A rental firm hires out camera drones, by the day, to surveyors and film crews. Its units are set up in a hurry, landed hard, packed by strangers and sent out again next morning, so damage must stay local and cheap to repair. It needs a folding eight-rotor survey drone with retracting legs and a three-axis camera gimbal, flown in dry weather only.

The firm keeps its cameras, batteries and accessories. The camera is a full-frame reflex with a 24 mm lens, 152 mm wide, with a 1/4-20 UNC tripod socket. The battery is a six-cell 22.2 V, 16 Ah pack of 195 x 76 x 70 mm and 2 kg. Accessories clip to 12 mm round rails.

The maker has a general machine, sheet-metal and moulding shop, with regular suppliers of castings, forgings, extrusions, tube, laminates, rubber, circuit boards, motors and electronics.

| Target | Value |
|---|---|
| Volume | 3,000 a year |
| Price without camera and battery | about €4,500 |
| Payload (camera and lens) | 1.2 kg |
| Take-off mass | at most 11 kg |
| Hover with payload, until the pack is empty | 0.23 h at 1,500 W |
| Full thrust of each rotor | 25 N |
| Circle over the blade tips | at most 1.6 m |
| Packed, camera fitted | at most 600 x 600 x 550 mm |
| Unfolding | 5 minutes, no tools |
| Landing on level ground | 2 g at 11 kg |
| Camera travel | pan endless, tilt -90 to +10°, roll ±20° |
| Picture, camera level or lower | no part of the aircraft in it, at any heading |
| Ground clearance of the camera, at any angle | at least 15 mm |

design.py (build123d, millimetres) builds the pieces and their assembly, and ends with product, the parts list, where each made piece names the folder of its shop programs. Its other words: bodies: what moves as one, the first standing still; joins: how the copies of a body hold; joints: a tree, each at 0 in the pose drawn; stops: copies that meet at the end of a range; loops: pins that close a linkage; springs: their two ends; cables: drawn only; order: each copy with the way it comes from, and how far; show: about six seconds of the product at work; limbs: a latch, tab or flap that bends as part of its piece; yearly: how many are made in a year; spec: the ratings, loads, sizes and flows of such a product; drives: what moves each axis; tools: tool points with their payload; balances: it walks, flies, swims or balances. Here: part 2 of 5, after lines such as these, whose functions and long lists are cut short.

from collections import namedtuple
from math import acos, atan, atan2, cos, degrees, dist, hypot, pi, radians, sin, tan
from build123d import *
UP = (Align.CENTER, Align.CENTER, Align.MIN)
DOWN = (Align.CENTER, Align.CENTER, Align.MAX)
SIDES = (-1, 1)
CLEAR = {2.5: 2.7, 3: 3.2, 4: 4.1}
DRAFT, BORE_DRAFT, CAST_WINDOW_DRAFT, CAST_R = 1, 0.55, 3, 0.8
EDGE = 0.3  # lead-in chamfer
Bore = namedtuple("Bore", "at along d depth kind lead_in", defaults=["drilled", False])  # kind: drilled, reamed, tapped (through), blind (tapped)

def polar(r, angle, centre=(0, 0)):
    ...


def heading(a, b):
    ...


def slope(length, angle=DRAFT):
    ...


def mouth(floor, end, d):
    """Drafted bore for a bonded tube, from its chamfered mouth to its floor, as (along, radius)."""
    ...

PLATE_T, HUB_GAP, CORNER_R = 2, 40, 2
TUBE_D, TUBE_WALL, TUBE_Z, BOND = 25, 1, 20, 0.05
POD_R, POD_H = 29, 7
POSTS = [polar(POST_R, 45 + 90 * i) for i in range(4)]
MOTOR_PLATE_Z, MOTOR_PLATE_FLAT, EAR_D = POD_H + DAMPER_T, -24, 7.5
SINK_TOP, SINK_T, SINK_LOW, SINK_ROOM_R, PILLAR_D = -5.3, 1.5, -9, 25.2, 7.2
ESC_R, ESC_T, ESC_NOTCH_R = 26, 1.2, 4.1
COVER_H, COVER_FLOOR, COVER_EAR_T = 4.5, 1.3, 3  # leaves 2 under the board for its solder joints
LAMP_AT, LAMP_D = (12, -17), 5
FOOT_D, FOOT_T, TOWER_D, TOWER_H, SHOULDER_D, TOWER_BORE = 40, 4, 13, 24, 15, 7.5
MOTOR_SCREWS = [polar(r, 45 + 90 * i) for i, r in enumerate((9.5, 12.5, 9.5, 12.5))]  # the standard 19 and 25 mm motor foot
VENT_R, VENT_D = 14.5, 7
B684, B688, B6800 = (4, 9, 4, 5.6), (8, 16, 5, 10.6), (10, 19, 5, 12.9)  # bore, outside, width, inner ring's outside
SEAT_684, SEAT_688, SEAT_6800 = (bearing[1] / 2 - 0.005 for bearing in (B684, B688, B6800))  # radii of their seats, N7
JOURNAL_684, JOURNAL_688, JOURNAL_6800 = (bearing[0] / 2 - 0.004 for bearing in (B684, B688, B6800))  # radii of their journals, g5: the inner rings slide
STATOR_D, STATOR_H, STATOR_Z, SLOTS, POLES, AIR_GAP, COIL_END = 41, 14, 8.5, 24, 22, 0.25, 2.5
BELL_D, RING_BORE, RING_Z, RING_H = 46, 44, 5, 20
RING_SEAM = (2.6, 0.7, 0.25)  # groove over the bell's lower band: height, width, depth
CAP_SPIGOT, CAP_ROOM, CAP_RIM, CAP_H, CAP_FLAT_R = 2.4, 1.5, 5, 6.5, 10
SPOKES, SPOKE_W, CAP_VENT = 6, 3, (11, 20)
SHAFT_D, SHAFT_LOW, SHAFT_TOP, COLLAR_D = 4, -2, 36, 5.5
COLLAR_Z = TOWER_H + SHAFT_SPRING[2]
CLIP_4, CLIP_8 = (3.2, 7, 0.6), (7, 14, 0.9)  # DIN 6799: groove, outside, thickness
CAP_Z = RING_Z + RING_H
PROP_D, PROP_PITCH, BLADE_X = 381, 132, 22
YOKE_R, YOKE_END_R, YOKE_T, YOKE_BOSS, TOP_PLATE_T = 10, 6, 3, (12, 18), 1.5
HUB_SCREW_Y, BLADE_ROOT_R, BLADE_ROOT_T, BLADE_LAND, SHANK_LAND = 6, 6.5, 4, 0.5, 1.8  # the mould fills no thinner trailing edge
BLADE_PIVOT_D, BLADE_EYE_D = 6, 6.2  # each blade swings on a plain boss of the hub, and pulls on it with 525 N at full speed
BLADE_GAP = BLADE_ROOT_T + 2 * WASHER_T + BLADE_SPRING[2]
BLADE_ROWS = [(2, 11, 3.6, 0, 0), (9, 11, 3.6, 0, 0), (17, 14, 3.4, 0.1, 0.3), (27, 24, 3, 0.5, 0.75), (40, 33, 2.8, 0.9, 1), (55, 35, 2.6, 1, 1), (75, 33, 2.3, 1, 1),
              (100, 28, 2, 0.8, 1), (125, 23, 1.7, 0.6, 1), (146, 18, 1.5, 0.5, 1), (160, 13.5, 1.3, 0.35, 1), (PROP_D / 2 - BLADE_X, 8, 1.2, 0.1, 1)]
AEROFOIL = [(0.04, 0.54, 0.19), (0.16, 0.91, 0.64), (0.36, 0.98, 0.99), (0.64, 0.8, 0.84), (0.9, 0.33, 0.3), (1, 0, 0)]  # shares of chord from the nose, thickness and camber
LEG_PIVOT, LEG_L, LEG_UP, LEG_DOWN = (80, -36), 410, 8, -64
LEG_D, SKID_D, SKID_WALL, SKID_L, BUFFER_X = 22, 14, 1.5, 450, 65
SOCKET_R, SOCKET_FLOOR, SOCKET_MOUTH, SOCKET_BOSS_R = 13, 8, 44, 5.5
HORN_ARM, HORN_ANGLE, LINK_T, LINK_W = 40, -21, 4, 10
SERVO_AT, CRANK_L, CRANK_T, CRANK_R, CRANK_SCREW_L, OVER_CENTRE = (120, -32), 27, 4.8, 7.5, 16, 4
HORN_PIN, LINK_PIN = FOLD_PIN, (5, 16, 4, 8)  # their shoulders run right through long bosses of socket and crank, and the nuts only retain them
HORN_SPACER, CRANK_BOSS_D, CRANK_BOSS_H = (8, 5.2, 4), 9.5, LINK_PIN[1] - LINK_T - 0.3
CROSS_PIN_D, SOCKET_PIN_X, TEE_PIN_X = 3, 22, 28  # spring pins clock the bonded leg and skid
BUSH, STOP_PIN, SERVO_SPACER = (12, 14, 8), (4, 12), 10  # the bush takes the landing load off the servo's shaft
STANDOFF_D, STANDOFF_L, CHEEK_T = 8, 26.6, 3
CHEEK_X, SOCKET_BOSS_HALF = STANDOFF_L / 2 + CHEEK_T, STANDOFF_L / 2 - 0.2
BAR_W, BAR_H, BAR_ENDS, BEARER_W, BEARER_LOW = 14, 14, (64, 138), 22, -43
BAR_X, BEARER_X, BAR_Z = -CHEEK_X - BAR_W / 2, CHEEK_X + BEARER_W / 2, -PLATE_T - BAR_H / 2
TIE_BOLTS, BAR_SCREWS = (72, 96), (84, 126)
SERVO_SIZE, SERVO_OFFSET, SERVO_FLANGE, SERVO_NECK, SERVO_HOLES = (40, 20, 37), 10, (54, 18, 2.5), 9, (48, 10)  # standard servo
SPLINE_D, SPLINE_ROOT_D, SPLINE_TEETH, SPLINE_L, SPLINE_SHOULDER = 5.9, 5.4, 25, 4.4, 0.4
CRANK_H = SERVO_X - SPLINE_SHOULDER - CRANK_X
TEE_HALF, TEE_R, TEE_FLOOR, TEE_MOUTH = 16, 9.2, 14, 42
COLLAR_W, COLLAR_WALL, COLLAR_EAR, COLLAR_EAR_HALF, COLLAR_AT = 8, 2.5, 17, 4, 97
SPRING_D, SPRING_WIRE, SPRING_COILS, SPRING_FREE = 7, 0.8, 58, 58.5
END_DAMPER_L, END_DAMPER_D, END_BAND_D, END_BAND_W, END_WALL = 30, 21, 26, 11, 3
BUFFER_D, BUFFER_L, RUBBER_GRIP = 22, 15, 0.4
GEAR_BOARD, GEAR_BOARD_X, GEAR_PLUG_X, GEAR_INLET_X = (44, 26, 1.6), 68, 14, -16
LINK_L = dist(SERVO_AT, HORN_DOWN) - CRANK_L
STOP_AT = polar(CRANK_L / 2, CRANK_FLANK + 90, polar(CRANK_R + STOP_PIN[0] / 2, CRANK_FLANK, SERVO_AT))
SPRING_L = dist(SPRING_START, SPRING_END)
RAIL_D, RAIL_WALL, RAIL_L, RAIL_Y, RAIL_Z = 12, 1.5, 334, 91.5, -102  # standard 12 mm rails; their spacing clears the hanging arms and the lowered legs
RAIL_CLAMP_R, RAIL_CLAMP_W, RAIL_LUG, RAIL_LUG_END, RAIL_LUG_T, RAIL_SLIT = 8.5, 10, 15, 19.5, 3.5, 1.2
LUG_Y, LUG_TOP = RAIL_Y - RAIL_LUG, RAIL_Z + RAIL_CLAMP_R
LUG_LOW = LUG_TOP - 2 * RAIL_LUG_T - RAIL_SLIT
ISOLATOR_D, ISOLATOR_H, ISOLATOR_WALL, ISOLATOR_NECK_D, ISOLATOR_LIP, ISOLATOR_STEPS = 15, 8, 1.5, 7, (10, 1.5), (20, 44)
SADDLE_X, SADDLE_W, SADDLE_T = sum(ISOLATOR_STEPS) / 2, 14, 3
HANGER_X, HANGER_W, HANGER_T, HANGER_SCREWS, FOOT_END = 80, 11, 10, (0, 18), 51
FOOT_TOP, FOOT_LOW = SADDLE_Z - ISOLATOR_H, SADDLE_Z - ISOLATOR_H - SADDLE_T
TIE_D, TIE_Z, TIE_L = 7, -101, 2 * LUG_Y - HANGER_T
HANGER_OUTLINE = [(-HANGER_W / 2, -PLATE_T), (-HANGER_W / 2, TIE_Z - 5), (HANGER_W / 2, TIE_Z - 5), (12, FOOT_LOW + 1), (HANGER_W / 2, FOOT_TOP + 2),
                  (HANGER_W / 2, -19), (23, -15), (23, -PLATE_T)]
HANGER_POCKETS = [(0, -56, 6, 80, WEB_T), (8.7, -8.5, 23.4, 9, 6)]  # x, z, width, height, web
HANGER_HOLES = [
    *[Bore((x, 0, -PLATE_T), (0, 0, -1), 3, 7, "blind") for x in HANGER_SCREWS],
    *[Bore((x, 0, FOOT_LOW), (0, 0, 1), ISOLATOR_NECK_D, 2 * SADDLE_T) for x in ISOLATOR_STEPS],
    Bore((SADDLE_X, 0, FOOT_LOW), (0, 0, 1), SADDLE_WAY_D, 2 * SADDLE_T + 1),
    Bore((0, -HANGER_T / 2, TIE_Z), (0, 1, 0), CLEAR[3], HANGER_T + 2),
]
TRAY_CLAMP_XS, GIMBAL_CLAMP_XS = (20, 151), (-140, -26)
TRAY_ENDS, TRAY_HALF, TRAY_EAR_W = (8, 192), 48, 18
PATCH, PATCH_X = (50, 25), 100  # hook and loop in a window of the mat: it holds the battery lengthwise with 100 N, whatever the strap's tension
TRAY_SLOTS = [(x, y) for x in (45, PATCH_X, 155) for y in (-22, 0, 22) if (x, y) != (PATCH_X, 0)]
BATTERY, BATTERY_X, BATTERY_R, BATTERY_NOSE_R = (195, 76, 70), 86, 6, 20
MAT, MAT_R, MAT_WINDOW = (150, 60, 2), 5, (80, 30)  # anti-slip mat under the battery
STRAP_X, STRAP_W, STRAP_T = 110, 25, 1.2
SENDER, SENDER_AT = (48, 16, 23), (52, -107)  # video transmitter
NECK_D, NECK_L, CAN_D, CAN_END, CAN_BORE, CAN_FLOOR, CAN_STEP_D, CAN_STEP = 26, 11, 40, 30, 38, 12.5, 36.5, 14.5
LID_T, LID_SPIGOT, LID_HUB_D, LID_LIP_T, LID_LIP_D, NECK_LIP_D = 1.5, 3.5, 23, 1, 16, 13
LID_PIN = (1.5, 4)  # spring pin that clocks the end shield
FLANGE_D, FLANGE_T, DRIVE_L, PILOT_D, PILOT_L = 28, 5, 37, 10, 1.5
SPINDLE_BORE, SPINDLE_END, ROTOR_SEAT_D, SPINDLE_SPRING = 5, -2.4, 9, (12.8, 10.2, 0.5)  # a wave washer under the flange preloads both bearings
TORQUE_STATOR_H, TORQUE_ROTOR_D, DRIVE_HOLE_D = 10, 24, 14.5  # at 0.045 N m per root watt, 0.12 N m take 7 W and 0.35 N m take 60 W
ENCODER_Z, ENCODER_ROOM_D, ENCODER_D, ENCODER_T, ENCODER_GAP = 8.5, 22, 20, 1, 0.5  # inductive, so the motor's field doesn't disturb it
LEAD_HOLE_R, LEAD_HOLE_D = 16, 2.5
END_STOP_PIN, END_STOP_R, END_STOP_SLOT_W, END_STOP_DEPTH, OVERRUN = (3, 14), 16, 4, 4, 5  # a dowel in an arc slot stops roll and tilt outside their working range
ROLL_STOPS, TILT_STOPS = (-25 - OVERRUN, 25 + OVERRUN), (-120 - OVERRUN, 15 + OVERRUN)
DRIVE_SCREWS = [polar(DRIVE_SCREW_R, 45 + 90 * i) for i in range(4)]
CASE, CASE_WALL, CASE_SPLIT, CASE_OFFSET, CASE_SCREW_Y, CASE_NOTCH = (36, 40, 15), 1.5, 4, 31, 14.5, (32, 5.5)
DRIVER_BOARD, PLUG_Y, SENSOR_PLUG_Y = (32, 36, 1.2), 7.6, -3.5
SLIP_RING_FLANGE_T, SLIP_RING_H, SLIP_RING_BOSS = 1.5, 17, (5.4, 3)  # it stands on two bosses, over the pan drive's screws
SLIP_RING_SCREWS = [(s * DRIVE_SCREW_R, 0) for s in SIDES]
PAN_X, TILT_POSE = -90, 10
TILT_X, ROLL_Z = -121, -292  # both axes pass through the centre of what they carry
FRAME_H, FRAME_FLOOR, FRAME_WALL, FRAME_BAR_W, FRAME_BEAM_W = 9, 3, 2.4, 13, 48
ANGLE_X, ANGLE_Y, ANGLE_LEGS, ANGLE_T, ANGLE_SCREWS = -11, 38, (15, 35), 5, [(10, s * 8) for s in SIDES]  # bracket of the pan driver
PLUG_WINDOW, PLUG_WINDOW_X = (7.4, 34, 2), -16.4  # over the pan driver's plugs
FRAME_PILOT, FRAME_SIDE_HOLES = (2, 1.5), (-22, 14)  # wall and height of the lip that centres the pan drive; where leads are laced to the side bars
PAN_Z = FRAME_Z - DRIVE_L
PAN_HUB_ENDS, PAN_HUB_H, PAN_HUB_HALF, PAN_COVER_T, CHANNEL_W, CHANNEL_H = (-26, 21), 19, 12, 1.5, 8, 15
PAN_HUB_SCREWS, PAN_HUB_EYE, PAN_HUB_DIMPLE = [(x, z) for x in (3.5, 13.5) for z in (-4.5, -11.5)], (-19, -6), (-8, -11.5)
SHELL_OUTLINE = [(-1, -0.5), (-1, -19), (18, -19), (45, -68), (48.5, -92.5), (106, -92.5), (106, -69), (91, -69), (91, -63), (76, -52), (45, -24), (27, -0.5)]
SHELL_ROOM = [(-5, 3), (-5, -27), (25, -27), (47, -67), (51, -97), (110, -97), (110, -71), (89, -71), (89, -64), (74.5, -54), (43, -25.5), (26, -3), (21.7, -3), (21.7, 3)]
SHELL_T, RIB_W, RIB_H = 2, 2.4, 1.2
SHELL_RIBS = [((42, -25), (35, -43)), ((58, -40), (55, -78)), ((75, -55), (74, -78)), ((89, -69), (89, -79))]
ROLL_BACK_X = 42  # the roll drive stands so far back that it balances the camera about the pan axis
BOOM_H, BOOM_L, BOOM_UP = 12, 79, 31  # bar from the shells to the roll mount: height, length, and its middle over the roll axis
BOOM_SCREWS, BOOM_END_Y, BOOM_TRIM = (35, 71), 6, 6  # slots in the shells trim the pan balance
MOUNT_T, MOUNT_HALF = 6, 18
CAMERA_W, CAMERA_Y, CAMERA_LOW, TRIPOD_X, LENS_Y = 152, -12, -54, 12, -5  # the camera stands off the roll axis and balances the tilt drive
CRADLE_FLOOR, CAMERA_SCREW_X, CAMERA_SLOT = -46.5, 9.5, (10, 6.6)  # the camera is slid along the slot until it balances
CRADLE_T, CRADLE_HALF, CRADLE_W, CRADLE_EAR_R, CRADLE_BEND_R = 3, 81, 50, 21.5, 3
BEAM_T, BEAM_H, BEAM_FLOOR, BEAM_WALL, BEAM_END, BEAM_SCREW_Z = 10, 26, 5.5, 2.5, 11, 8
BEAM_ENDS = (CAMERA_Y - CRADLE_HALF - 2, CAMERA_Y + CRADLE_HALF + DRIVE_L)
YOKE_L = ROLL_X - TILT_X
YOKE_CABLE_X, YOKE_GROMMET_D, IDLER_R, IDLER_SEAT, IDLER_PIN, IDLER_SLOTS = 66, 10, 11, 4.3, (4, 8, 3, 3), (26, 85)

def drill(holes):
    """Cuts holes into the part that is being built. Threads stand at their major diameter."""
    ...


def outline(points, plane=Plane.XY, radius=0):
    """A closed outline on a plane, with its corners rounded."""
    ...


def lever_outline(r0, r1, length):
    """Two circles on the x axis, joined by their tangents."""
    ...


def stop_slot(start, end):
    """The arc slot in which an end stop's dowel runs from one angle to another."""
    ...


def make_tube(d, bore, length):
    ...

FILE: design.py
def make_pod_cover():
    """Its rim lies at z = 0."""
    floor = COVER_FLOOR - COVER_H
    with BuildPart() as part:
        revolve(outline([(0, -COVER_H), (POD_R - 1.2, -COVER_H), (POD_R - 0.2, 1 - COVER_H), (POD_R - 0.1, 0), (ESC_R + 0.25, 0), (ESC_R + 0.2, -ESC_T), (SINK_ROOM_R, -ESC_T),
                         (SINK_ROOM_R - 0.1, floor), (0, floor)], Plane.XZ))
        with Locations(*POSTS):
            Cone(EAR_D / 2 - 0.1, EAR_D / 2, COVER_H, align=DOWN)
            Hole(CLEAR[2.5] / 2)
        with Locations((0, 0, -COVER_EAR_T)), Locations(*POSTS):
            Cone(2.6, 2.5, COVER_H, align=DOWN, mode=Mode.SUBTRACT)
        with Locations(LAMP_AT):
            Hole(LAMP_D / 2)
    return part.part


# ---------------------------------------------------------------- Motor and propeller

BASE_OUTSIDE = [(FOOT_D / 2, 0), (FOOT_D / 2, FOOT_T - 1), (FOOT_D / 2 - 1, FOOT_T), (SHOULDER_D / 2, FOOT_T), (SHOULDER_D / 2, STATOR_Z), (TOWER_D / 2 - 0.02, STATOR_Z),
                (TOWER_D / 2 - 0.02, TOWER_H - EDGE), (TOWER_D / 2 - EDGE, TOWER_H)]
BASE_SEAT = [(SEAT_684 + EDGE, 0), (SEAT_684, EDGE), (SEAT_684, B684[2]), (TOWER_BORE / 2, B684[2])]
BASE_HOLES = [*[Bore((*p, 0), (0, 0, 1), 3, FOOT_T + 1, "tapped") for p in MOTOR_SCREWS], *[Bore((*polar(VENT_R, 90 * i), 0), (0, 0, 1), VENT_D, FOOT_T + 3) for i in range(4)]]


def make_motor_base():
    with BuildPart() as part:
        revolve(outline([*BASE_OUTSIDE, *[(r, TOWER_H - z) for r, z in BASE_SEAT], *BASE_SEAT[::-1]], Plane.XZ))
        drill(BASE_HOLES)
    return part.part


def make_stator():
    with BuildPart() as part:
        with BuildSketch():  # laminations
            Circle(STATOR_D / 2)
            Circle(STATOR_D / 2 - 1.2, mode=Mode.SUBTRACT)
            with PolarLocations(STATOR_D / 2, SLOTS, 180 / SLOTS):
                Rectangle(4, 1.4, mode=Mode.SUBTRACT)
            Circle(11.5)
            Circle(TOWER_D / 2, mode=Mode.SUBTRACT)
        extrude(amount=STATOR_H)
        with BuildSketch(Plane.XY.offset(-COIL_END)), PolarLocations(0, SLOTS):  # coils
            Polygon((11, -1.2), (19.4, -2.3), (19.4, 2.3), (11, 1.2), align=None)
        extrude(amount=STATOR_H + 2 * COIL_END)
    return part.part


def make_magnets():
    with BuildPart() as part:
        add(make_tube(RING_BORE - BOND, STATOR_D + 2 * AIR_GAP, STATOR_H))
        with Locations((0, 0, 1)), PolarLocations(RING_BORE / 2, POLES):
            Box(4, 1.2, STATOR_H, align=UP, mode=Mode.SUBTRACT)
    return part.part


RING_INSIDE = [(RING_BORE / 2 + EDGE, RING_H), (RING_BORE / 2, RING_H - EDGE), (RING_BORE / 2, 0)]


def make_flux_ring():
    with BuildPart() as part:
        revolve(outline([(BELL_D / 2, 0), (BELL_D / 2, RING_H), *RING_INSIDE], Plane.XZ))
        with BuildSketch(Plane.XZ), Locations((BELL_D / 2, RING_SEAM[0])):
            Rectangle(2 * RING_SEAM[2], RING_SEAM[1], align=(Align.CENTER, Align.MIN))
        revolve(mode=Mode.SUBTRACT)
    return part.part


CAP_SKIRT = [(RING_BORE / 2 - EDGE, -CAP_SPIGOT), (RING_BORE / 2 + 0.025, EDGE - CAP_SPIGOT), (RING_BORE / 2 + 0.025, 0), (BELL_D / 2, 0)]
CAP_CROWN = [(BELL_D / 2, CAP_RIM - 1), (BELL_D / 2 - 1, CAP_RIM), (CAP_FLAT_R, CAP_H)]
CAP_INSIDE = [(RING_BORE / 2 - 1.2, -CAP_SPIGOT), (RING_BORE / 2 - 1.2, CAP_ROOM)]
CAP_BORE = SHAFT_D - 0.03


def cap_vents():
    with BuildSketch() as sketch:
        Circle(CAP_VENT[1])
        Circle(CAP_VENT[0], mode=Mode.SUBTRACT)
        with PolarLocations(sum(CAP_VENT) / 2, SPOKES):
            Rectangle(CAP_VENT[1], SPOKE_W, mode=Mode.SUBTRACT)
        fillet(sketch.vertices(), 3)
    return sketch.sketch


def make_bell_cap():
    with BuildPart() as part:
        revolve(outline([*CAP_SKIRT, *CAP_CROWN, (0, CAP_H), (0, CAP_ROOM), *CAP_INSIDE[::-1]], Plane.XZ))
        extrude(cap_vents(), CAP_H, mode=Mode.SUBTRACT)
        Hole(CAP_BORE / 2)
        with GridLocations(0, 2 * HUB_SCREW_Y, 1, 2):
            Hole(3 / 2)
    return part.part


SHAFT_LONG_END = [(SHAFT_D / 2 - EDGE, SHAFT_LOW), (JOURNAL_684, SHAFT_LOW + EDGE), (JOURNAL_684, COLLAR_Z), (COLLAR_D / 2, COLLAR_Z)]
SHAFT_SHORT_END = [(SHAFT_D / 2 - EDGE, SHAFT_TOP), (SHAFT_D / 2, SHAFT_TOP - EDGE), (SHAFT_D / 2, CAP_Z + CAP_ROOM), (COLLAR_D / 2, CAP_Z + CAP_ROOM)]


def clip_groove(clip):
    """Section of the groove for an E-clip that lies under z = 0."""
    groove, outside, thickness = clip
    return outline([(groove / 2, 0), (groove / 2, -thickness - 0.1), (outside / 2, -thickness - 0.1), (outside / 2, 0)], Plane.XZ)


def make_motor_shaft():
    with BuildPart() as part:
        revolve(outline([(0, SHAFT_LOW), *SHAFT_LONG_END, *SHAFT_SHORT_END[::-1], (0, SHAFT_TOP)], Plane.XZ))
        revolve(clip_groove(CLIP_4), mode=Mode.SUBTRACT)
    return part.part


def blade_hub_outline():
    with BuildSketch() as sketch:
        with PolarLocations(0, 2):
            add(lever_outline(YOKE_R, YOKE_END_R, BLADE_X))
    return sketch.sketch


def make_blade_hub():
    with BuildPart() as part:
        extrude(blade_hub_outline(), YOKE_T)
        with BuildSketch():
            RectangleRounded(*YOKE_BOSS, 5)
            with GridLocations(2 * BLADE_X, 0, 2, 1):
                Circle(BLADE_PIVOT_D / 2)
        extrude(amount=YOKE_T + BLADE_GAP)
        Hole(CLEAR[4] / 2)
        with GridLocations(0, 2 * HUB_SCREW_Y, 1, 2):
            Hole(CLEAR[3] / 2)
        with GridLocations(2 * BLADE_X, 0, 2, 1):
            Hole(3 / 2)
    return part.part


def make_blade_plate():
    with BuildPart() as part:
        extrude(blade_hub_outline(), TOP_PLATE_T)
        with Locations(*[(0, s * HUB_SCREW_Y) for s in SIDES], *[(s * BLADE_X, 0) for s in SIDES]):
            Hole(CLEAR[3] / 2)
    return part.part


def blade_rise(x, share):
    """Slope of the chord at x from the pivot."""
    return tan(share * atan(PROP_PITCH / (2 * pi * (x + BLADE_X))))


def blade_section(x, chord, thickness, camber, share):
    """From the trailing edge round the nose and back. The shank keeps a thick edge."""
    land = BLADE_LAND + (1 - share) * (SHANK_LAND - BLADE_LAND)

    def point(aft, full, bow, side):
        y = (0.5 - aft) * chord
        return (y, y * blade_rise(x, share) + bow * camber + side * (full * thickness + aft**2 * land) / 2)

    rows = [*[(*row, -1) for row in AEROFOIL[::-1]], (0, 0, 0, 0), *[(*row, 1) for row in AEROFOIL]]
    skin = [point(*row) for row in rows]
    with BuildSketch(Plane.YZ.offset(x)) as sketch:
        with BuildLine():
            add(Edge.make_spline([Vector(p) for p in skin], parameters=[side * aft**0.5 for aft, _, _, side in rows]))
            Line(skin[-1], skin[0])
        make_face()
    return sketch.sketch


def make_ccw_blade():
    with BuildPart() as part:
        loft([blade_section(*row) for row in BLADE_ROWS])
        Cylinder(BLADE_ROOT_R, BLADE_ROOT_T, rotation=(0, 0, 180))
        Hole(BLADE_EYE_D / 2)
    return part.part


def make_cw_blade():
    with BuildPart() as part:
        add(make_ccw_blade())
        mirror(about=Plane.XZ, mode=Mode.REPLACE)
    return part.part


# ---------------------------------------------------------------- Landing gear


def bar_holes(width):
    return [*[Bore((u, BAR_Z, width / 2), (0, 0, -1), CLEAR[3], width + 2) for u in TIE_BOLTS], *[Bore((u, -PLATE_T, 0), (0, -1, 0), 3, 6, "blind") for u in BAR_SCREWS]]


def make_retract_bar():
    with BuildPart() as part:
        with Locations((sum(BAR_ENDS) / 2, BAR_Z)):
            Box(BAR_ENDS[1] - BAR_ENDS[0], BAR_H, BAR_W)
        drill(bar_holes(BAR_W))
    return part.part


CHEEK_HOLES = [Bore((*LEG_PIVOT, CHEEK_T), (0, 0, -1), CLEAR[4], CHEEK_T + 2)]


def make_retract_cheek(drilled=True):
    u, v = LEG_PIVOT
    inner, outer, top, low = BAR_ENDS[0], TIE_BOLTS[1] + 7, -PLATE_T - 0.3, -PLATE_T - BAR_H
    with BuildPart() as part:
        extrude(outline([(inner, top), (inner, low), (u - 7, v - 7), (u + 7, v - 7), (outer, low), (outer, top)], radius=4), CHEEK_T)
        with Locations(*[(x, BAR_Z) for x in TIE_BOLTS]):
            Hole(3.4 / 2)
        with Locations((u + 2, low - 4)):
            Hole(6)
        if drilled:
            drill(CHEEK_HOLES)
    return part.part


STANDOFF_THREAD, HOOK_GROOVE = 9, (6, 1.5)  # the groove takes the spring's hook


def make_standoff():
    with BuildPart() as part:
        Cylinder(STANDOFF_D / 2, STANDOFF_L)
        chamfer(part.edges().filter_by(GeomType.CIRCLE), EDGE)
        Cylinder(STANDOFF_D, HOOK_GROOVE[1], mode=Mode.SUBTRACT)
        Cylinder(HOOK_GROOVE[0] / 2, HOOK_GROOVE[1])
        drill([Bore((0, 0, s * STANDOFF_L / 2), (0, 0, -s), 3, STANDOFF_THREAD, "blind") for s in SIDES])
    return part.part


SERVO_CENTRE = (SERVO_AT[0] - SERVO_OFFSET, SERVO_AT[1])
SERVO_SCREWS = [(SERVO_CENTRE[0] + a * SERVO_HOLES[0] / 2, SERVO_CENTRE[1] + b * SERVO_HOLES[1] / 2) for a in SIDES for b in SIDES]
BEARER_HALF = [(-PLATE_T, BEARER_W / 2), (-PLATE_T - BAR_H, BEARER_W / 2), (-PLATE_T - BAR_H, BUSH[2] / 2), (BEARER_LOW, BUSH[2] / 2)]
BEARER_SECTION = BEARER_HALF + [(up, -across) for up, across in BEARER_HALF[::-1]]
WEB_HOLES = [(SERVO_AT, BUSH[1] - 0.03, "reamed"), (STOP_AT, STOP_PIN[0] - 0.03, "reamed"), (LEG_PIVOT, 5, "drilled"), *[(p, 3, "tapped") for p in SERVO_SCREWS]]
BEARER_HOLES = bar_holes(BEARER_W) + [Bore((*p, BUSH[2] / 2), (0, 0, -1), d, BUSH[2] + 1 + d / 2 * (kind != "tapped"), kind) for p, d, kind in WEB_HOLES]


def make_servo_bearer():
    """A length of T section. Its web carries the crank's bush, the stop and the servo."""
    with BuildPart() as part:
        extrude(outline(BEARER_SECTION, Plane.YZ.offset(BAR_ENDS[0])), BAR_ENDS[1] - BAR_ENDS[0])
        drill(BEARER_HOLES)
    return part.part


def spline_points(play=0):
    """The 25-tooth servo spline."""
    return [polar((SPLINE_ROOT_D if i % 2 else SPLINE_D) / 2 - play, 180 / SPLINE_TEETH * i) for i in range(2 * SPLINE_TEETH)]


def make_crank():
    with BuildPart() as part:
        extrude(lever_outline(CRANK_R, LINK_W / 2, CRANK_L), CRANK_T)
        Cylinder(BUSH[0] / 2 - 0.03, CRANK_H, align=UP)
        extrude(outline(spline_points()), CRANK_H, mode=Mode.SUBTRACT)
        with Locations((CRANK_L, 0)):
            Cylinder(CRANK_BOSS_D / 2, CRANK_BOSS_H, align=UP)
            Hole(LINK_PIN[0] / 2)
    return part.part


LINK_HOLES = [Bore((x, 0, LINK_T), (0, 0, -1), LINK_PIN[0], LINK_T + 3, "reamed", True) for x in (0, LINK_L)]


def make_link(drilled=True):
    with BuildPart() as part:
        with BuildSketch(), Locations((LINK_L / 2, 0)):
            SlotCenterToCenter(LINK_L, LINK_W)
        extrude(amount=LINK_T)
        if drilled:
            drill(LINK_HOLES)
    return part.part


def cross_hole(x, z, r):
    """For a spring pin, along y through a round piece of radius r."""
    return Bore((x, r, z), (0, -1, 0), CROSS_PIN_D, 2 * r + 1)


SOCKET_BORE = [(SOCKET_FLOOR, 0), *mouth(SOCKET_FLOOR, SOCKET_MOUTH, LEG_D)]
SOCKET_HOLES = [Bore((0, 0, SOCKET_BOSS_HALF), (0, 0, -1), CLEAR[4], STANDOFF_L + 2),
                Bore((*polar(HORN_ARM, HORN_ANGLE), SOCKET_BOSS_HALF), (0, 0, -1), HORN_PIN[0], STANDOFF_L + 3, "reamed", True), cross_hole(SOCKET_PIN_X, 0, SOCKET_R)]


def make_leg_socket(drilled=True):
    with BuildPart() as part:
        for at, core in (((0, 0), 1.4), (polar(HORN_ARM, HORN_ANGLE), 1.7)):  # pivot and horn, cored and then drilled
            with Locations(at):
                Cone(SOCKET_BOSS_R + slope(SOCKET_BOSS_HALF, 1.5), SOCKET_BOSS_R, SOCKET_BOSS_HALF, align=UP)
                Cone(core, core + 0.5, SOCKET_BOSS_HALF, align=UP, mode=Mode.SUBTRACT)
        mirror(about=Plane.XY)
        revolve(outline([(4, 0), (SOCKET_MOUTH, 0), (SOCKET_MOUTH, SOCKET_R), (7, SOCKET_R), (5.5, SOCKET_R - 2)]), Axis.X)
        revolve(outline(SOCKET_BORE), Axis.X, mode=Mode.SUBTRACT)
        if drilled:
            drill(SOCKET_HOLES)
    return part.part


LEG_TUBE_L = LEG_L - SOCKET_FLOOR - TEE_FLOOR
LEG_HOLES = [cross_hole(0, along - SOCKET_FLOOR, LEG_D / 2) for along in (SOCKET_PIN_X, LEG_L - TEE_PIN_X)]
SKID_HOLES = [cross_hole(0, SKID_L / 2, SKID_D / 2)]


def make_leg_tube():
    with BuildPart() as part:
        add(make_tube(LEG_D, LEG_D - 2 * TUBE_WALL, LEG_TUBE_L))
        drill(LEG_HOLES)
    return part.part


def make_leg_spring():
    return make_tube(SPRING_D, SPRING_D - 2 * SPRING_WIRE, SPRING_L)


def make_skid():
    with BuildPart() as part:
        add(make_tube(SKID_D, SKID_D - 2 * SKID_WALL, SKID_L))
        drill(SKID_HOLES)
    return part.part


TEE_BORE = [(TEE_R, 0), *mouth(TEE_FLOOR, TEE_MOUTH, LEG_D), (TEE_FLOOR, LEG_D / 2 - 1), (TEE_R, LEG_D / 2 - 2)]
TEE_HOLES = [cross_hole(0, 0, TEE_R), cross_hole(TEE_PIN_X, 0, SOCKET_R)]


def make_tee(drilled=True):
    """The skid runs along z, the leg along x."""
    bore = SKID_D / 2 + BOND
    with BuildPart() as part:
        revolve(outline([(0, -TEE_HALF), (TEE_R - slope(TEE_HALF), -TEE_HALF), (TEE_R, 0), (TEE_R - slope(TEE_HALF), TEE_HALF), (0, TEE_HALF)], Plane.YZ))
        revolve(outline([(2, 0), (TEE_MOUTH, 0), (TEE_MOUTH, SOCKET_R), (TEE_FLOOR - 2, SOCKET_R), (2, 7)]), Axis.X)
        revolve(outline(TEE_BORE), Axis.X, mode=Mode.SUBTRACT)
        revolve(outline([(0, -TEE_HALF), (bore + slope(TEE_HALF, BORE_DRAFT), -TEE_HALF), (bore, 0), (bore + slope(TEE_HALF, BORE_DRAFT), TEE_HALF), (0, TEE_HALF)],
                        Plane.YZ), mode=Mode.SUBTRACT)
        if drilled:
            drill(TEE_HOLES)
    return part.part


COLLAR_HOLES = [Bore((-COLLAR_EAR_HALF, COLLAR_EAR, 0), (1, 0, 0), CLEAR[3], 2 * COLLAR_EAR_HALF)]


def make_spring_collar():
    with BuildPart() as part:
        with BuildSketch():
            Circle(LEG_D / 2 + COLLAR_WALL)
            RectangleRounded(2 * COLLAR_EAR_HALF, COLLAR_EAR + 4, 1, align=(Align.CENTER, Align.MIN))
        extrude(amount=COLLAR_W / 2, taper=BORE_DRAFT)
        extrude(outline([(-0.8, 0), (0.8, 0), (0.9, COLLAR_W / 2), (-0.9, COLLAR_W / 2)], Plane.XZ), -2 * COLLAR_EAR,
                mode=Mode.SUBTRACT)  # slit; the spring hooks onto the screw in it
        mirror(about=Plane.XY)
        Hole(LEG_D / 2)
        drill(COLLAR_HOLES)
    return part.part


def make_end_damper():
    r, band, half = END_DAMPER_D / 2, END_BAND_W / 2, END_DAMPER_L / 2
    flank = [(END_BAND_D / 2, band - 1), (END_BAND_D / 2 - 1, band), (r - 0.5, band), (r - 0.5, band + 2), (r + 1, band + 2.5), (r + 0.5, half - 2), (r - 1.5, half)]
    with BuildPart() as part:
        revolve(outline([(0, -half), *[(x, -z) for x, z in flank[::-1]], *flank, (0, half)], Plane.XZ))
        drill([Bore((0, 0, -half), (0, 0, 1), SKID_D - RUBBER_GRIP, END_DAMPER_L - END_WALL)])
    return part.part


def make_skid_buffer():
    with BuildPart() as part:
        Cylinder(BUFFER_D / 2, BUFFER_L)
        fillet(part.edges().filter_by(GeomType.CIRCLE), 1.5)
        Hole((SKID_D - RUBBER_GRIP) / 2)
    return part.part


def make_gear_board():
    with BuildPart() as part:
        with BuildSketch():
            RectangleRounded(*GEAR_BOARD[:2], CORNER_R)
        extrude(amount=GEAR_BOARD[2])
    return part.part


def make_servo_case():
    """The output's axis is z, and the case lies under z = 0."""
    with BuildPart() as part:
        with BuildSketch(), Locations((-SERVO_OFFSET, 0)):
            RectangleRounded(*SERVO_SIZE[:2], 1.5)
        extrude(amount=-SERVO_SIZE[2])
        with BuildSketch(Plane.XY.offset(-SERVO_NECK)), Locations((-SERVO_OFFSET, 0)):
            RectangleRounded(*SERVO_FLANGE[:2], 1.5)
            with GridLocations(*SERVO_HOLES, 2, 2):
                Circle(3.4 / 2, mode=Mode.SUBTRACT)
        extrude(amount=-SERVO_FLANGE[2])
        Cylinder(4.05, 8, align=DOWN, mode=Mode.SUBTRACT)
    return part.part


def make_servo_output():
    with BuildPart() as part:
        extrude(outline(spline_points(play=0.01)), SPLINE_L)
        with Locations((0, 0, SPLINE_SHOULDER)):
            Cylinder(4, 8.3, align=DOWN)
        drill([Bore((0, 0, SPLINE_L), (0, 0, -1), 3, 7)])
    return part.part


# ---------------------------------------------------------------- Payload frame


def make_hanger(drilled=True):
    with BuildPart() as part:
        extrude(outline(HANGER_OUTLINE, Plane.XZ, 1), HANGER_T / 2, taper=DRAFT)
        heel = HANGER_W / 2 - 1.5
        extrude(outline([(heel, FOOT_LOW), (FOOT_END, FOOT_LOW), (FOOT_END, FOOT_TOP), (heel, FOOT_TOP)], Plane.XZ, 1), SADDLE_W / 2, taper=BORE_DRAFT)  # foot
        for x, z, width, height, web in HANGER_POCKETS:
            with BuildSketch(Plane((x, -HANGER_T / 2, z), x_dir=(1, 0, 0), z_dir=(0, 1, 0))):
                RectangleRounded(width, height, 2)
            extrude(amount=(HANGER_T - web) / 2, taper=5, mode=Mode.SUBTRACT)
            fillet(part.edges(Select.LAST).group_by(Axis.Y)[-1], CAST_R)
        with Locations(Plane((0, 0, TIE_Z), z_dir=(0, -1, 0))):  # cored, then drilled
            Cone(1.2, 1.45, HANGER_T / 2, align=UP, mode=Mode.SUBTRACT)
        mirror(about=Plane.XZ)
        if drilled:
            drill(HANGER_HOLES)
    return part.part


def make_saddle():
    pitch = ISOLATOR_STEPS[1] - ISOLATOR_STEPS[0]
    with BuildPart() as part:
        with BuildSketch():
            SlotCenterToCenter(pitch, SADDLE_W)
            Circle(CLEAR[3] / 2, mode=Mode.SUBTRACT)
            with GridLocations(pitch, 0, 2, 1):
                Circle(ISOLATOR_NECK_D / 2, mode=Mode.SUBTRACT)
        extrude(amount=SADDLE_T)
    return part.part


TIE_HOLES = [Bore((0, 0, s * TIE_L / 2), (0, 0, -s), 3, 7.5, "blind") for s in SIDES]


def make_hanger_tie():
    with BuildPart() as part:
        Cylinder(TIE_D / 2, TIE_L)
        drill(TIE_HOLES)
    return part.part


def make_rail():
    return make_tube(RAIL_D, RAIL_D - 2 * RAIL_WALL, RAIL_L)


RAIL_CLAMP_HOLES = [Bore((RAIL_LUG, RAIL_CLAMP_R, 0), (0, -1, 0), CLEAR[3], LUG_TOP - LUG_LOW)]


def make_rail_clamp():
    """The rail runs along z. One screw through both lugs draws the slit shut."""
    low, slit = LUG_LOW - RAIL_Z, RAIL_CLAMP_R - RAIL_LUG_T
    with BuildPart() as part:
        with BuildSketch() as profile:
            with BuildLine():
                ring = ThreePointArc((0, RAIL_CLAMP_R), (-RAIL_CLAMP_R, 0), ((RAIL_CLAMP_R**2 - low**2) ** 0.5, low))
                Polyline(ring @ 1, (RAIL_LUG_END, low), (RAIL_LUG_END, RAIL_CLAMP_R), ring @ 0)
            make_face()
            fillet(profile.vertices().sort_by(Axis.X)[1:], 1)
        extrude(amount=RAIL_CLAMP_W / 2, taper=BORE_DRAFT)
        extrude(outline([(slit - RAIL_SLIT, 0), (slit, 0), (slit + 0.1, RAIL_CLAMP_W / 2), (slit - RAIL_SLIT - 0.1, RAIL_CLAMP_W / 2)], Plane.YZ), RAIL_LUG_END + 1,
                mode=Mode.SUBTRACT)
        mirror(about=Plane.XY)
        Hole(RAIL_D / 2)
        drill(RAIL_CLAMP_HOLES)
    return part.part

def make_battery_tray():
    front, rear = TRAY_ENDS
    ear = LUG_Y + 6

    def edge(wing):
        x0, x1 = (x - TRAY_EAR_W / 2 for x in TRAY_CLAMP_XS)
        reach, end = SENDER[1] / 2 - SENDER_AT[1], HANGER_X - HANGER_W if wing else x0 + TRAY_EAR_W
        tip = [(SENDER_AT[0] - SENDER[0] / 2, reach), (end, reach)] if wing else [(end, ear)]
        return [(front, ear), *tip, (end, TRAY_HALF), (x1, TRAY_HALF), (x1, ear), (x1 + TRAY_EAR_W, ear), (x1 + TRAY_EAR_W, TRAY_HALF + 8), (rear, TRAY_HALF - 10)]

    with BuildPart() as part:
        with BuildSketch():
            add(outline([(x, -y) for x, y in edge(wing=True)] + edge(wing=False)[::-1], radius=4))
            with Locations(*TRAY_SLOTS):
                SlotOverall(42, 10, mode=Mode.SUBTRACT)
            with Locations(*[(STRAP_X, s * (BATTERY[1] + STRAP_T) / 2) for s in SIDES]):
                SlotCenterToCenter(STRAP_W, 5, mode=Mode.SUBTRACT)
            with Locations(*[(x, s * LUG_Y) for x in TRAY_CLAMP_XS for s in SIDES]):
                Circle(CLEAR[3] / 2, mode=Mode.SUBTRACT)
        extrude(amount=PLATE_T)
    return part.part


def make_battery_mat():
    with BuildPart() as part:
        with BuildSketch():
            RectangleRounded(*MAT[:2], MAT_R)
            with Locations((PATCH_X - BATTERY_X, 0)):
                RectangleRounded(*MAT_WINDOW, MAT_R, mode=Mode.SUBTRACT)
        extrude(amount=MAT[2])
    return part.part


# ---------------------------------------------------------------- Gimbal

FRAME_POSTS = [(x - PAN_X, s * LUG_Y) for x in GIMBAL_CLAMP_XS for s in SIDES]
SLIP_RING_Z = FRAME_FLOOR + SLIP_RING_BOSS[1]
FRAME_HOLES = [
    *[Bore((*p, 0), (0, 0, 1), CLEAR[2.5], FRAME_FLOOR + 2) for p in DRIVE_SCREWS],
    *[Bore((ANGLE_X + x, ANGLE_Y + y, 0), (0, 0, 1), CLEAR[3], FRAME_FLOOR + 2) for x, y in ANGLE_SCREWS],
    *[Bore((*p, SLIP_RING_Z), (0, 0, -1), 2.5, SLIP_RING_Z + 1, "tapped") for p in SLIP_RING_SCREWS],
    *[Bore((x, s * (LUG_Y + FRAME_BAR_W / 2), FRAME_H - 3), (0, -s, 0), 2, FRAME_BAR_W / 2) for x in FRAME_SIDE_HOLES for s in SIDES],
]


def frame_outline(inset, short):
    """An H: two side bars under the rail clamps' lugs and the beam that carries the pan drive."""
    x0, x1 = FRAME_POSTS[0][0] - 5 + short, FRAME_POSTS[-1][0] + 5 - short
    beam, y0, y1 = FRAME_BEAM_W / 2 - inset, LUG_Y - FRAME_BAR_W / 2 + inset, LUG_Y + FRAME_BAR_W / 2 - inset
    half = [(beam, y0), (x1, y0), (x1, y1), (x0, y1), (x0, y0), (-beam, y0)]
    return half + [(x, -y) for x, y in half[::-1]]


def make_gimbal_frame(drilled=True):
    top = Plane((0, 0, FRAME_H), x_dir=(1, 0, 0), z_dir=(0, 0, -1))
    with BuildPart() as part:
        extrude(outline(frame_outline(0, 0), top, 5), FRAME_H, taper=2)
        extrude(outline(frame_outline(FRAME_WALL, 10), top, 3), FRAME_H - FRAME_FLOOR, taper=4, mode=Mode.SUBTRACT)
        fillet(part.edges().group_by(Axis.Z)[1], CAST_R)
        Cone(DRIVE_HOLE_D / 2, DRIVE_HOLE_D / 2 + 0.2, FRAME_FLOOR, align=UP, mode=Mode.SUBTRACT)
        (wall, high), neck = FRAME_PILOT, NECK_D / 2 + 0.1
        revolve(outline([(neck, 0), (neck + EDGE, -high), (neck + wall - EDGE, -high), (neck + wall, 0)], Plane.XZ))
        with BuildSketch(Plane.XY.offset(FRAME_FLOOR)), Locations(*SLIP_RING_SCREWS):
            Circle(SLIP_RING_BOSS[0] / 2)
        extrude(amount=SLIP_RING_BOSS[1], taper=3)
        with BuildSketch(top.offset(FRAME_H - FRAME_FLOOR)), Locations((PLUG_WINDOW_X, -ANGLE_Y)):
            RectangleRounded(*PLUG_WINDOW)
        extrude(amount=FRAME_FLOOR, taper=4, mode=Mode.SUBTRACT)
        with Locations(*FRAME_POSTS):
            Cone(3.3 / 2, 3.3 / 2 + slope(FRAME_H, 3), FRAME_H, align=UP, mode=Mode.SUBTRACT)
        if drilled:
            drill(FRAME_HOLES)
    return part.part


ANGLE_HOLES = [
    *[Bore((x, 0, z), (0, 1, 0), 3, ANGLE_T + 1, "tapped") for x, z in ANGLE_SCREWS],
    *[Bore((0, CASE[0] / 2 + 0.2, s * CASE_SCREW_Y), (1, 0, 0), 2.5, ANGLE_T + 1, "tapped") for s in SIDES],
]


def make_driver_bracket():
    short, long = ANGLE_LEGS
    with BuildPart() as part:
        extrude(outline([(0, 0), (short, 0), (short, ANGLE_T), (ANGLE_T, ANGLE_T), (ANGLE_T, long), (0, long)]), MOUNT_HALF, both=True)
        drill(ANGLE_HOLES)
    return part.part


HOUSING_NECK = [(NECK_D / 2 - EDGE, 0), (NECK_D / 2, EDGE), (NECK_D / 2, NECK_L), (CAN_D / 2 - 0.8, NECK_L), (CAN_D / 2, NECK_L + 0.8)]
HOUSING_ROOM = [(CAN_BORE / 2 + EDGE, CAN_END), (CAN_BORE / 2, CAN_END - EDGE), (CAN_BORE / 2, CAN_STEP), (CAN_STEP_D / 2, CAN_STEP), (CAN_STEP_D / 2, CAN_FLOOR),
                (ENCODER_ROOM_D / 2, CAN_FLOOR), (ENCODER_ROOM_D / 2, ENCODER_Z), (NECK_LIP_D / 2, ENCODER_Z)]
HOUSING_SEAT = [(SEAT_688 + EDGE, 0), (SEAT_688, EDGE), (SEAT_688, B688[2]), (NECK_LIP_D / 2, B688[2])]
LID_PIN_HOLE = Bore((0, -CAN_D / 2, CAN_END - LID_SPIGOT / 2), (0, 1, 0), LID_PIN[0], LID_PIN[1] + 1)
ENCODER_LEAD_Z = ENCODER_Z + ENCODER_T
HOUSING_HOLES = [
    *[Bore((*p, 0), (0, 0, 1), 2.5, 5.8, "blind") for p in DRIVE_SCREWS], LID_PIN_HOLE,
    Bore((LEAD_HOLE_R, 0, NECK_L), (0, 0, 1), LEAD_HOLE_D, 3, lead_in=True),  # for the phase leads, straight from the winding
    Bore((NECK_D / 2, 0, ENCODER_LEAD_Z), (-1, 0, 0), 2, 3),  # for the encoder's lead
]


def make_drive_housing():
    with BuildPart() as part:
        revolve(outline([*HOUSING_NECK, (CAN_D / 2, CAN_END), *HOUSING_ROOM, *HOUSING_SEAT[::-1]], Plane.XZ))
        drill(HOUSING_HOLES)
    return part.part


LID_END = CAN_END + LID_T
FRONT_BEARING_Z = LID_END - B6800[2]
LID_START = FRONT_BEARING_Z - LID_LIP_T
LID_OUTSIDE = [(LID_HUB_D / 2, LID_START), (LID_HUB_D / 2, CAN_END - LID_SPIGOT), (CAN_BORE / 2 - EDGE, CAN_END - LID_SPIGOT), (CAN_BORE / 2 + 0.04, CAN_END - LID_SPIGOT + EDGE),
               (CAN_BORE / 2 + 0.04, CAN_END), (CAN_D / 2, CAN_END)]
LID_HOLES = [Bore((0, END_STOP_R, LID_END), (0, 0, -1), END_STOP_PIN[0] - 0.03, 8, "reamed", True), LID_PIN_HOLE]
LID_SEAT = [(SEAT_6800 + EDGE, LID_END), (SEAT_6800, LID_END - EDGE), (SEAT_6800, FRONT_BEARING_Z), (LID_LIP_D / 2, FRONT_BEARING_Z)]


def make_drive_lid():
    with BuildPart() as part:
        revolve(outline([*LID_OUTSIDE, (CAN_D / 2, LID_END), *LID_SEAT, (LID_LIP_D / 2, LID_START)], Plane.XZ))
        drill(LID_HOLES)
    return part.part


SPINDLE_OUTSIDE = [(B688[0] / 2 - EDGE, SPINDLE_END), (JOURNAL_688, SPINDLE_END + EDGE), (JOURNAL_688, B688[2] + 1), (ROTOR_SEAT_D / 2, B688[2] + 2),
                   (ROTOR_SEAT_D / 2, FRONT_BEARING_Z - 1.5), (JOURNAL_6800, FRONT_BEARING_Z - 0.5), (JOURNAL_6800, DRIVE_L - FLANGE_T),
                   (FLANGE_D / 2 - EDGE, DRIVE_L - FLANGE_T), (FLANGE_D / 2, DRIVE_L - FLANGE_T + EDGE)]
SPINDLE_PILOT = [(PILOT_D / 2 - EDGE, DRIVE_L + PILOT_L), (PILOT_D / 2 - BOND, DRIVE_L + PILOT_L - EDGE), (PILOT_D / 2 - BOND, DRIVE_L), (FLANGE_D / 2, DRIVE_L)]
SPINDLE_HOLES = [Bore((*p, DRIVE_L), (0, 0, -1), 2.5, FLANGE_T + 1, "tapped") for p in DRIVE_SCREWS]


def make_drive_spindle():
    with BuildPart() as part:
        revolve(outline([(0, SPINDLE_END), *SPINDLE_OUTSIDE, *SPINDLE_PILOT[::-1], (0, DRIVE_L + PILOT_L)], Plane.XZ))
        revolve(clip_groove(CLIP_8), mode=Mode.SUBTRACT)
        Hole(SPINDLE_BORE / 2)
        drill(SPINDLE_HOLES)
    return part.part


def make_torque_stator():
    with BuildPart() as part:
        add(make_tube(CAN_BORE - BOND, TORQUE_ROTOR_D + 0.8, TORQUE_STATOR_H))
        with PolarLocations(TORQUE_ROTOR_D / 2 + 2, 12, 15):
            Box(6, 1, TORQUE_STATOR_H, align=UP, mode=Mode.SUBTRACT)
    return part.part


def make_driver_tray():
    rim = Plane((0, 0, CASE_SPLIT), x_dir=(1, 0, 0), z_dir=(0, 0, -1))
    with BuildPart() as part:
        with BuildSketch(rim):
            RectangleRounded(*CASE[:2], 3)
        extrude(amount=CASE_SPLIT, taper=DRAFT)
        with BuildSketch(rim):
            RectangleRounded(CASE[0] - 2 * CASE_WALL, CASE[1] - 2 * CASE_WALL, 3 - CASE_WALL)
        extrude(amount=CASE_SPLIT - CASE_WALL, taper=DRAFT, mode=Mode.SUBTRACT)
        with BuildSketch(Plane.XY.offset(CASE_WALL)), GridLocations(0, 2 * CASE_SCREW_Y + 2.4, 1, 2):  # bosses, tied to the wall
            RectangleRounded(5.4, 7.4, 1.5)
        extrude(amount=CASE_SPLIT - CASE_WALL, taper=DRAFT)
        with GridLocations(0, 2 * CASE_SCREW_Y, 1, 2):
            Hole(CLEAR[2.5] / 2)
    return part.part


def case_notch():
    """The opening for the plugs in each end of the driver's lid."""
    width, height = CASE_NOTCH
    return outline([(-width / 2, CASE_SPLIT), (width / 2, CASE_SPLIT), (width / 2 - 0.5, CASE_SPLIT + height), (0.5 - width / 2, CASE_SPLIT + height)], Plane.YZ)


def make_driver_lid():
    rim, roof = Plane.XY.offset(CASE_SPLIT), CASE[2] - CASE_WALL
    with BuildPart() as part:
        with BuildSketch(rim):
            RectangleRounded(*CASE[:2], 3)
        extrude(amount=CASE[2] - CASE_SPLIT, taper=DRAFT)
        fillet(part.edges().group_by(Axis.Z)[-1], 1.2)
        with BuildSketch(rim):
            RectangleRounded(CASE[0] - 2 * CASE_WALL, CASE[1] - 2 * CASE_WALL, 3 - CASE_WALL)
        extrude(amount=roof - CASE_SPLIT, taper=DRAFT, mode=Mode.SUBTRACT)
        with BuildSketch(Plane((0, 0, roof), x_dir=(1, 0, 0), z_dir=(0, 0, -1))), GridLocations(0, 2 * CASE_SCREW_Y + 2.4, 1, 2):  # bosses that hold the board down
            RectangleRounded(5.6, 7.6, 1.5)
        extrude(amount=roof - CASE_SPLIT - DRIVER_BOARD[2], taper=DRAFT)
        extrude(case_notch(), CASE[0], both=True, mode=Mode.SUBTRACT)
        with Locations((0, 0, roof)), GridLocations(0, 2 * CASE_SCREW_Y, 1, 2):
            Hole(CLEAR[2.5] / 2)
            Cone(CLEAR[2.5] / 2 + slope(roof), CLEAR[2.5] / 2, roof, align=DOWN, mode=Mode.SUBTRACT)
    return part.part


def make_driver_board():
    with BuildPart() as part:
        with BuildSketch():
            RectangleRounded(*DRIVER_BOARD[:2], CORNER_R)
        extrude(amount=DRIVER_BOARD[2])
        with GridLocations(0, 2 * CASE_SCREW_Y, 1, 2):
            Hole(CLEAR[2.5] / 2)
    return part.part


def pan_hub_outline():
    with BuildSketch() as sketch:
        with Locations((sum(PAN_HUB_ENDS) / 2, 0)):
            Rectangle(PAN_HUB_ENDS[1] - PAN_HUB_ENDS[0], 2 * PAN_HUB_HALF)
        fillet(sketch.vertices().group_by(Axis.X)[0], 6)
    return sketch.sketch


def pan_hub_pockets():
    """The cable's channel, open to the arm, and a lightening pocket."""
    with BuildSketch() as sketch:
        with Locations((PAN_HUB_ENDS[1] / 2 + 1, 0)):
            SlotCenterToCenter(PAN_HUB_ENDS[1] + 2, CHANNEL_W)
        with Locations((PAN_HUB_ENDS[0] + 8.5, 0)):
            RectangleRounded(12, 2 * PAN_HUB_HALF - 5, 4)
    return sketch.sketch


PAN_HUB_HOLES = [
    *[Bore((x, s * PAN_HUB_HALF, z), (0, -s, 0), 2.5, 5, "blind") for x, z in PAN_HUB_SCREWS for s in SIDES],
    *[Bore((x, s * PAN_HUB_HALF, z), (0, -s, 0), 3, depth) for (x, z), depth in ((PAN_HUB_EYE, 6), (PAN_HUB_DIMPLE, 2)) for s in SIDES],
]


def make_pan_hub():
    with BuildPart() as part:
        extrude(pan_hub_outline(), -PAN_HUB_H)
        with BuildSketch(Plane.XY.offset(-PAN_HUB_H)):
            add(pan_hub_pockets())
        extrude(amount=CHANNEL_H, mode=Mode.SUBTRACT)
        Hole(PILOT_D / 2)
        with Locations(*DRIVE_SCREWS):
            Hole(2.8 / 2)
        drill(PAN_HUB_HOLES)
    return part.part


def make_pan_cover():
    with BuildPart() as part:
        with BuildSketch(), Locations((sum(PAN_HUB_ENDS) / 2 - 2.5, 0)):
            RectangleRounded(PAN_HUB_ENDS[1] - PAN_HUB_ENDS[0] - 3, 2 * PAN_HUB_HALF - 0.4, 6)
        extrude(amount=PAN_COVER_T)
        with Locations(*DRIVE_SCREWS):
            Hole(2.8 / 2)
    return part.part


MOUNT_FIXINGS = [(ROLL_BACK_X - along - PAN_X, ROLL_Z + BOOM_UP - PAN_Z) for along in BOOM_SCREWS]


def make_left_shell():
    """Half of the hollow pan arm. Its wall lies on z = 0, and its rims reach down to the seam."""
    depth = PAN_HUB_HALF - BOND
    with BuildPart() as part:
        extrude(outline([(x, -z) for x, z in SHELL_OUTLINE], Plane((0, 0, 0), x_dir=(1, 0, 0), z_dir=(0, 0, -1)), 3), depth, taper=1.5)
        extrude(outline(SHELL_ROOM, Plane.XY.offset(-depth), 1), depth, taper=2, mode=Mode.SUBTRACT)
        extrude(outline(SHELL_OUTLINE, radius=3), SHELL_T, taper=3)
        with BuildSketch(Plane.XY.offset(SHELL_T)):
            for a, b in SHELL_RIBS:
                with Locations(polar(dist(a, b) / 2, heading(a, b), a)):
                    SlotCenterToCenter(dist(a, b), RIB_W, rotation=heading(a, b))
        extrude(amount=RIB_H, taper=10)
        with Locations(*PAN_HUB_SCREWS):
            Hole(2.8 / 2)
        with BuildSketch(), Locations(*MOUNT_FIXINGS):
            SlotCenterToCenter(BOOM_TRIM, CLEAR[3])
        extrude(amount=SHELL_T, mode=Mode.SUBTRACT)
    return part.part


def make_right_shell():
    with BuildPart() as part:
        add(make_left_shell())
        mirror(about=Plane.XY, mode=Mode.REPLACE)
    return part.part


CASE_FIXINGS = [(CASE_OFFSET, s * CASE_SCREW_Y) for s in SIDES]
COUNTERBORE = (5, 2.8)
DRIVE_SEAT_HOLES = [
    Bore((0, 0, MOUNT_T), (0, 0, -1), DRIVE_HOLE_D, MOUNT_T),
    *[Bore((*p, MOUNT_T), (0, 0, -1), d, depth) for p in DRIVE_SCREWS for d, depth in ((CLEAR[2.5], MOUNT_T), COUNTERBORE)],
    *[Bore((*p, MOUNT_T), (0, 0, -1), 2.5, MOUNT_T, "tapped") for p in CASE_FIXINGS],
]
MOUNT_SCREWS = [(-BOOM_UP, s * BOOM_END_Y) for s in SIDES]
BOOM_HOLES = [*[Bore((0, s * BOOM_END_Y, 0), (0, 0, 1), 4, 11.5, "blind") for s in SIDES],
              *[Bore((0, s * PAN_HUB_HALF, along), (0, -s, 0), 3, 7, "blind") for along in BOOM_SCREWS for s in SIDES]]


def make_roll_boom():
    with BuildPart() as part:
        Box(BOOM_H, 2 * PAN_HUB_HALF, BOOM_L, align=UP)
        drill(BOOM_HOLES)
    return part.part


def drive_seat_outline(tail):
    """Round about a drive's axis, and running out through the points of the tail."""
    with BuildSketch() as sketch:
        Polygon((0, -MOUNT_HALF), *[(x, -y) for x, y in tail], *tail[::-1], (0, MOUNT_HALF), align=None)
        fillet([v for v in sketch.vertices() if v.X > 1], 2.8)
        Circle(MOUNT_HALF)
    return sketch.sketch


YOKE_TAIL = [(CASE_OFFSET + CASE[0] / 2, MOUNT_HALF), (YOKE_L - BEAM_T, BEAM_H / 2), (YOKE_L, BEAM_H / 2)]
YOKE_FIXINGS = [(YOKE_L - BEAM_T / 2, s * BEAM_SCREW_Z) for s in SIDES]


def roll_mount_outline():
    with BuildSketch() as sketch:
        RectangleRounded(2 * BOOM_UP + BOOM_H, 2 * MOUNT_HALF, 5)
    return sketch.sketch


def make_roll_mount():
    with BuildPart() as part:
        extrude(roll_mount_outline(), MOUNT_T)
        drill(DRIVE_SEAT_HOLES)
        with Locations(*MOUNT_SCREWS):
            Hole(CLEAR[4] / 2)
    return part.part


def make_tilt_arm():
    with BuildPart() as part:
        extrude(drive_seat_outline(YOKE_TAIL), MOUNT_T)
        drill(DRIVE_SEAT_HOLES)
        with Locations(*YOKE_FIXINGS):
            Hole(CLEAR[3] / 2)
        with Locations((YOKE_CABLE_X, 0)):
            Hole(YOKE_GROMMET_D / 2)
    return part.part


def idler_arm_outline():
    with BuildSketch() as sketch:
        Polygon((0, -IDLER_R), (YOKE_L - BEAM_T, -BEAM_H / 2), (YOKE_L, -BEAM_H / 2), (YOKE_L, BEAM_H / 2), (YOKE_L - BEAM_T, BEAM_H / 2), (0, IDLER_R), align=None)
        fillet(sketch.vertices().group_by(Axis.X)[-1], 2.8)
        Circle(IDLER_R)
        with Locations(*[(x, 0) for x in IDLER_SLOTS]):
            SlotOverall(30, 12, mode=Mode.SUBTRACT)
    return sketch.sketch


def make_idler_arm():
    with BuildPart() as part:
        extrude(idler_arm_outline(), MOUNT_T)
        with Locations((0, 0, MOUNT_T)):
            CounterBoreHole(TOWER_BORE / 2, SEAT_684, IDLER_SEAT)
            Cone(SEAT_684, SEAT_684 + EDGE, EDGE, align=DOWN, mode=Mode.SUBTRACT)
        with Locations(*YOKE_FIXINGS):
            Hole(CLEAR[3] / 2)
    return part.part


BEAM_L, BEAM_MIDDLE = BEAM_ENDS[1] - BEAM_ENDS[0], sum(BEAM_ENDS) / 2
BEAM_HOLES = [Bore((end, s * BEAM_SCREW_Z, BEAM_T / 2), (-way, 0, 0), 3, 7, "blind") for way, end in zip(SIDES, BEAM_ENDS) for s in SIDES]


def beam_pocket():
    with BuildSketch() as sketch, Locations((BEAM_MIDDLE, 0)):
        RectangleRounded(BEAM_L - 2 * BEAM_END, BEAM_H - 2 * BEAM_WALL, 7)
    return sketch.sketch


def make_yoke_beam():
    with BuildPart() as part:
        with Locations((BEAM_MIDDLE, 0)):
            Box(BEAM_L, BEAM_H, BEAM_T, align=UP)
        with BuildSketch(Plane.XY.offset(BEAM_FLOOR)):
            add(beam_pocket())
        extrude(amount=BEAM_T, mode=Mode.SUBTRACT)
        extrude(stop_slot(*ROLL_STOPS), END_STOP_DEPTH, dir=(0, 0, 1), mode=Mode.SUBTRACT)
        Hole(PILOT_D / 2)
        with Locations(*DRIVE_SCREWS):
            Hole(CLEAR[2.5] / 2)
        drill(BEAM_HOLES)
    return part.part


CRADLE_LOW = CRADLE_FLOOR - CRADLE_T
CRADLE_SHOULDER = CRADLE_FLOOR + 16  # where the ears begin to taper
CRADLE_WINDOW_D, CRADLE_WINDOWS = 28, [(0, LENS_Y + y) for y in (-38, 50)]
CRADLE_HOLES = [Bore((0, -CRADLE_HALF, 0), (0, 1, 0), 3, CRADLE_T + 1, "tapped")]
CRADLE_SLOT_ENDS = [90 + angle for angle in TILT_STOPS]
EAR_TANGENT = heading((0, 0), (CRADLE_W / 2, CRADLE_SHOULDER)) + degrees(acos(CRADLE_EAR_R / hypot(CRADLE_W / 2, CRADLE_SHOULDER)))


def cradle_openings():
    with BuildSketch(mode=Mode.PRIVATE) as sketch:
        with Locations((CAMERA_SCREW_X, LENS_Y)):
            SlotCenterToCenter(*CAMERA_SLOT)
        with Locations(*CRADLE_WINDOWS):
            Circle(CRADLE_WINDOW_D / 2)
    return sketch.sketch


def make_cradle():
    with BuildPart() as part:
        with BuildSketch(Plane.YZ):
            with Locations((0, CRADLE_LOW)):
                RectangleRounded(2 * CRADLE_HALF, 100, CRADLE_BEND_R + CRADLE_T, align=(Align.CENTER, Align.MIN))
            with Locations((0, CRADLE_FLOOR)):
                RectangleRounded(2 * (CRADLE_HALF - CRADLE_T), 110, CRADLE_BEND_R, align=(Align.CENTER, Align.MIN), mode=Mode.SUBTRACT)
        extrude(amount=CRADLE_W, both=True)
        with BuildSketch(Plane.XZ):
            with BuildLine():
                ear = ThreePointArc(polar(CRADLE_EAR_R, EAR_TANGENT), (0, CRADLE_EAR_R), polar(CRADLE_EAR_R, 180 - EAR_TANGENT))
                Polyline(ear @ 1, (-CRADLE_W / 2, CRADLE_SHOULDER), (-CRADLE_W / 2, CRADLE_LOW - 1), (CRADLE_W / 2, CRADLE_LOW - 1), (CRADLE_W / 2, CRADLE_SHOULDER), ear @ 0)
            make_face()
        extrude(amount=CRADLE_HALF + 1, both=True, mode=Mode.INTERSECT)
        drill([Bore((x, CRADLE_HALF, z), (0, -1, 0), d, CRADLE_T) for (x, z), d in [((0, 0), PILOT_D + 0.1), *[(p, 3) for p in DRIVE_SCREWS]]])
        with BuildSketch(Plane.XY.offset(CRADLE_LOW)):
            add(cradle_openings())
        extrude(amount=CRADLE_T, mode=Mode.SUBTRACT)
        with BuildSketch(Plane.XZ.offset(-CRADLE_HALF)):
            add(stop_slot(*CRADLE_SLOT_ENDS))
        extrude(amount=CRADLE_T, mode=Mode.SUBTRACT)
        drill(CRADLE_HOLES)
    return part.part


# ---------------------------------------------------------------- Bought parts

KEY = {2.5: 2, 3: 2.5, 4: 3}


def hex_socket(top, across, depth):
    with BuildSketch(Plane.XY.offset(top)) as sketch:
        RegularPolygon(across / 2, 6, major_radius=False)
    extrude(sketch.sketch, -depth, mode=Mode.SUBTRACT)


def shank(d, length):
    return [(0, -length), (0.38 * d, -length), (d / 2, 0.12 * d - length), (d / 2, 0)]


def make_cap_screw(d, length):
    r = {2.5: 4.5, 3: 5.5, 4: 7}[d] / 2  # ISO 4762
    with BuildPart() as part:
        revolve(outline([*shank(d, length), (r, 0), (r, 0.9 * d), (0.9 * r, d), (0, d)], Plane.XZ))
        hex_socket(d, KEY[d], 0.55 * d)
    return part.part
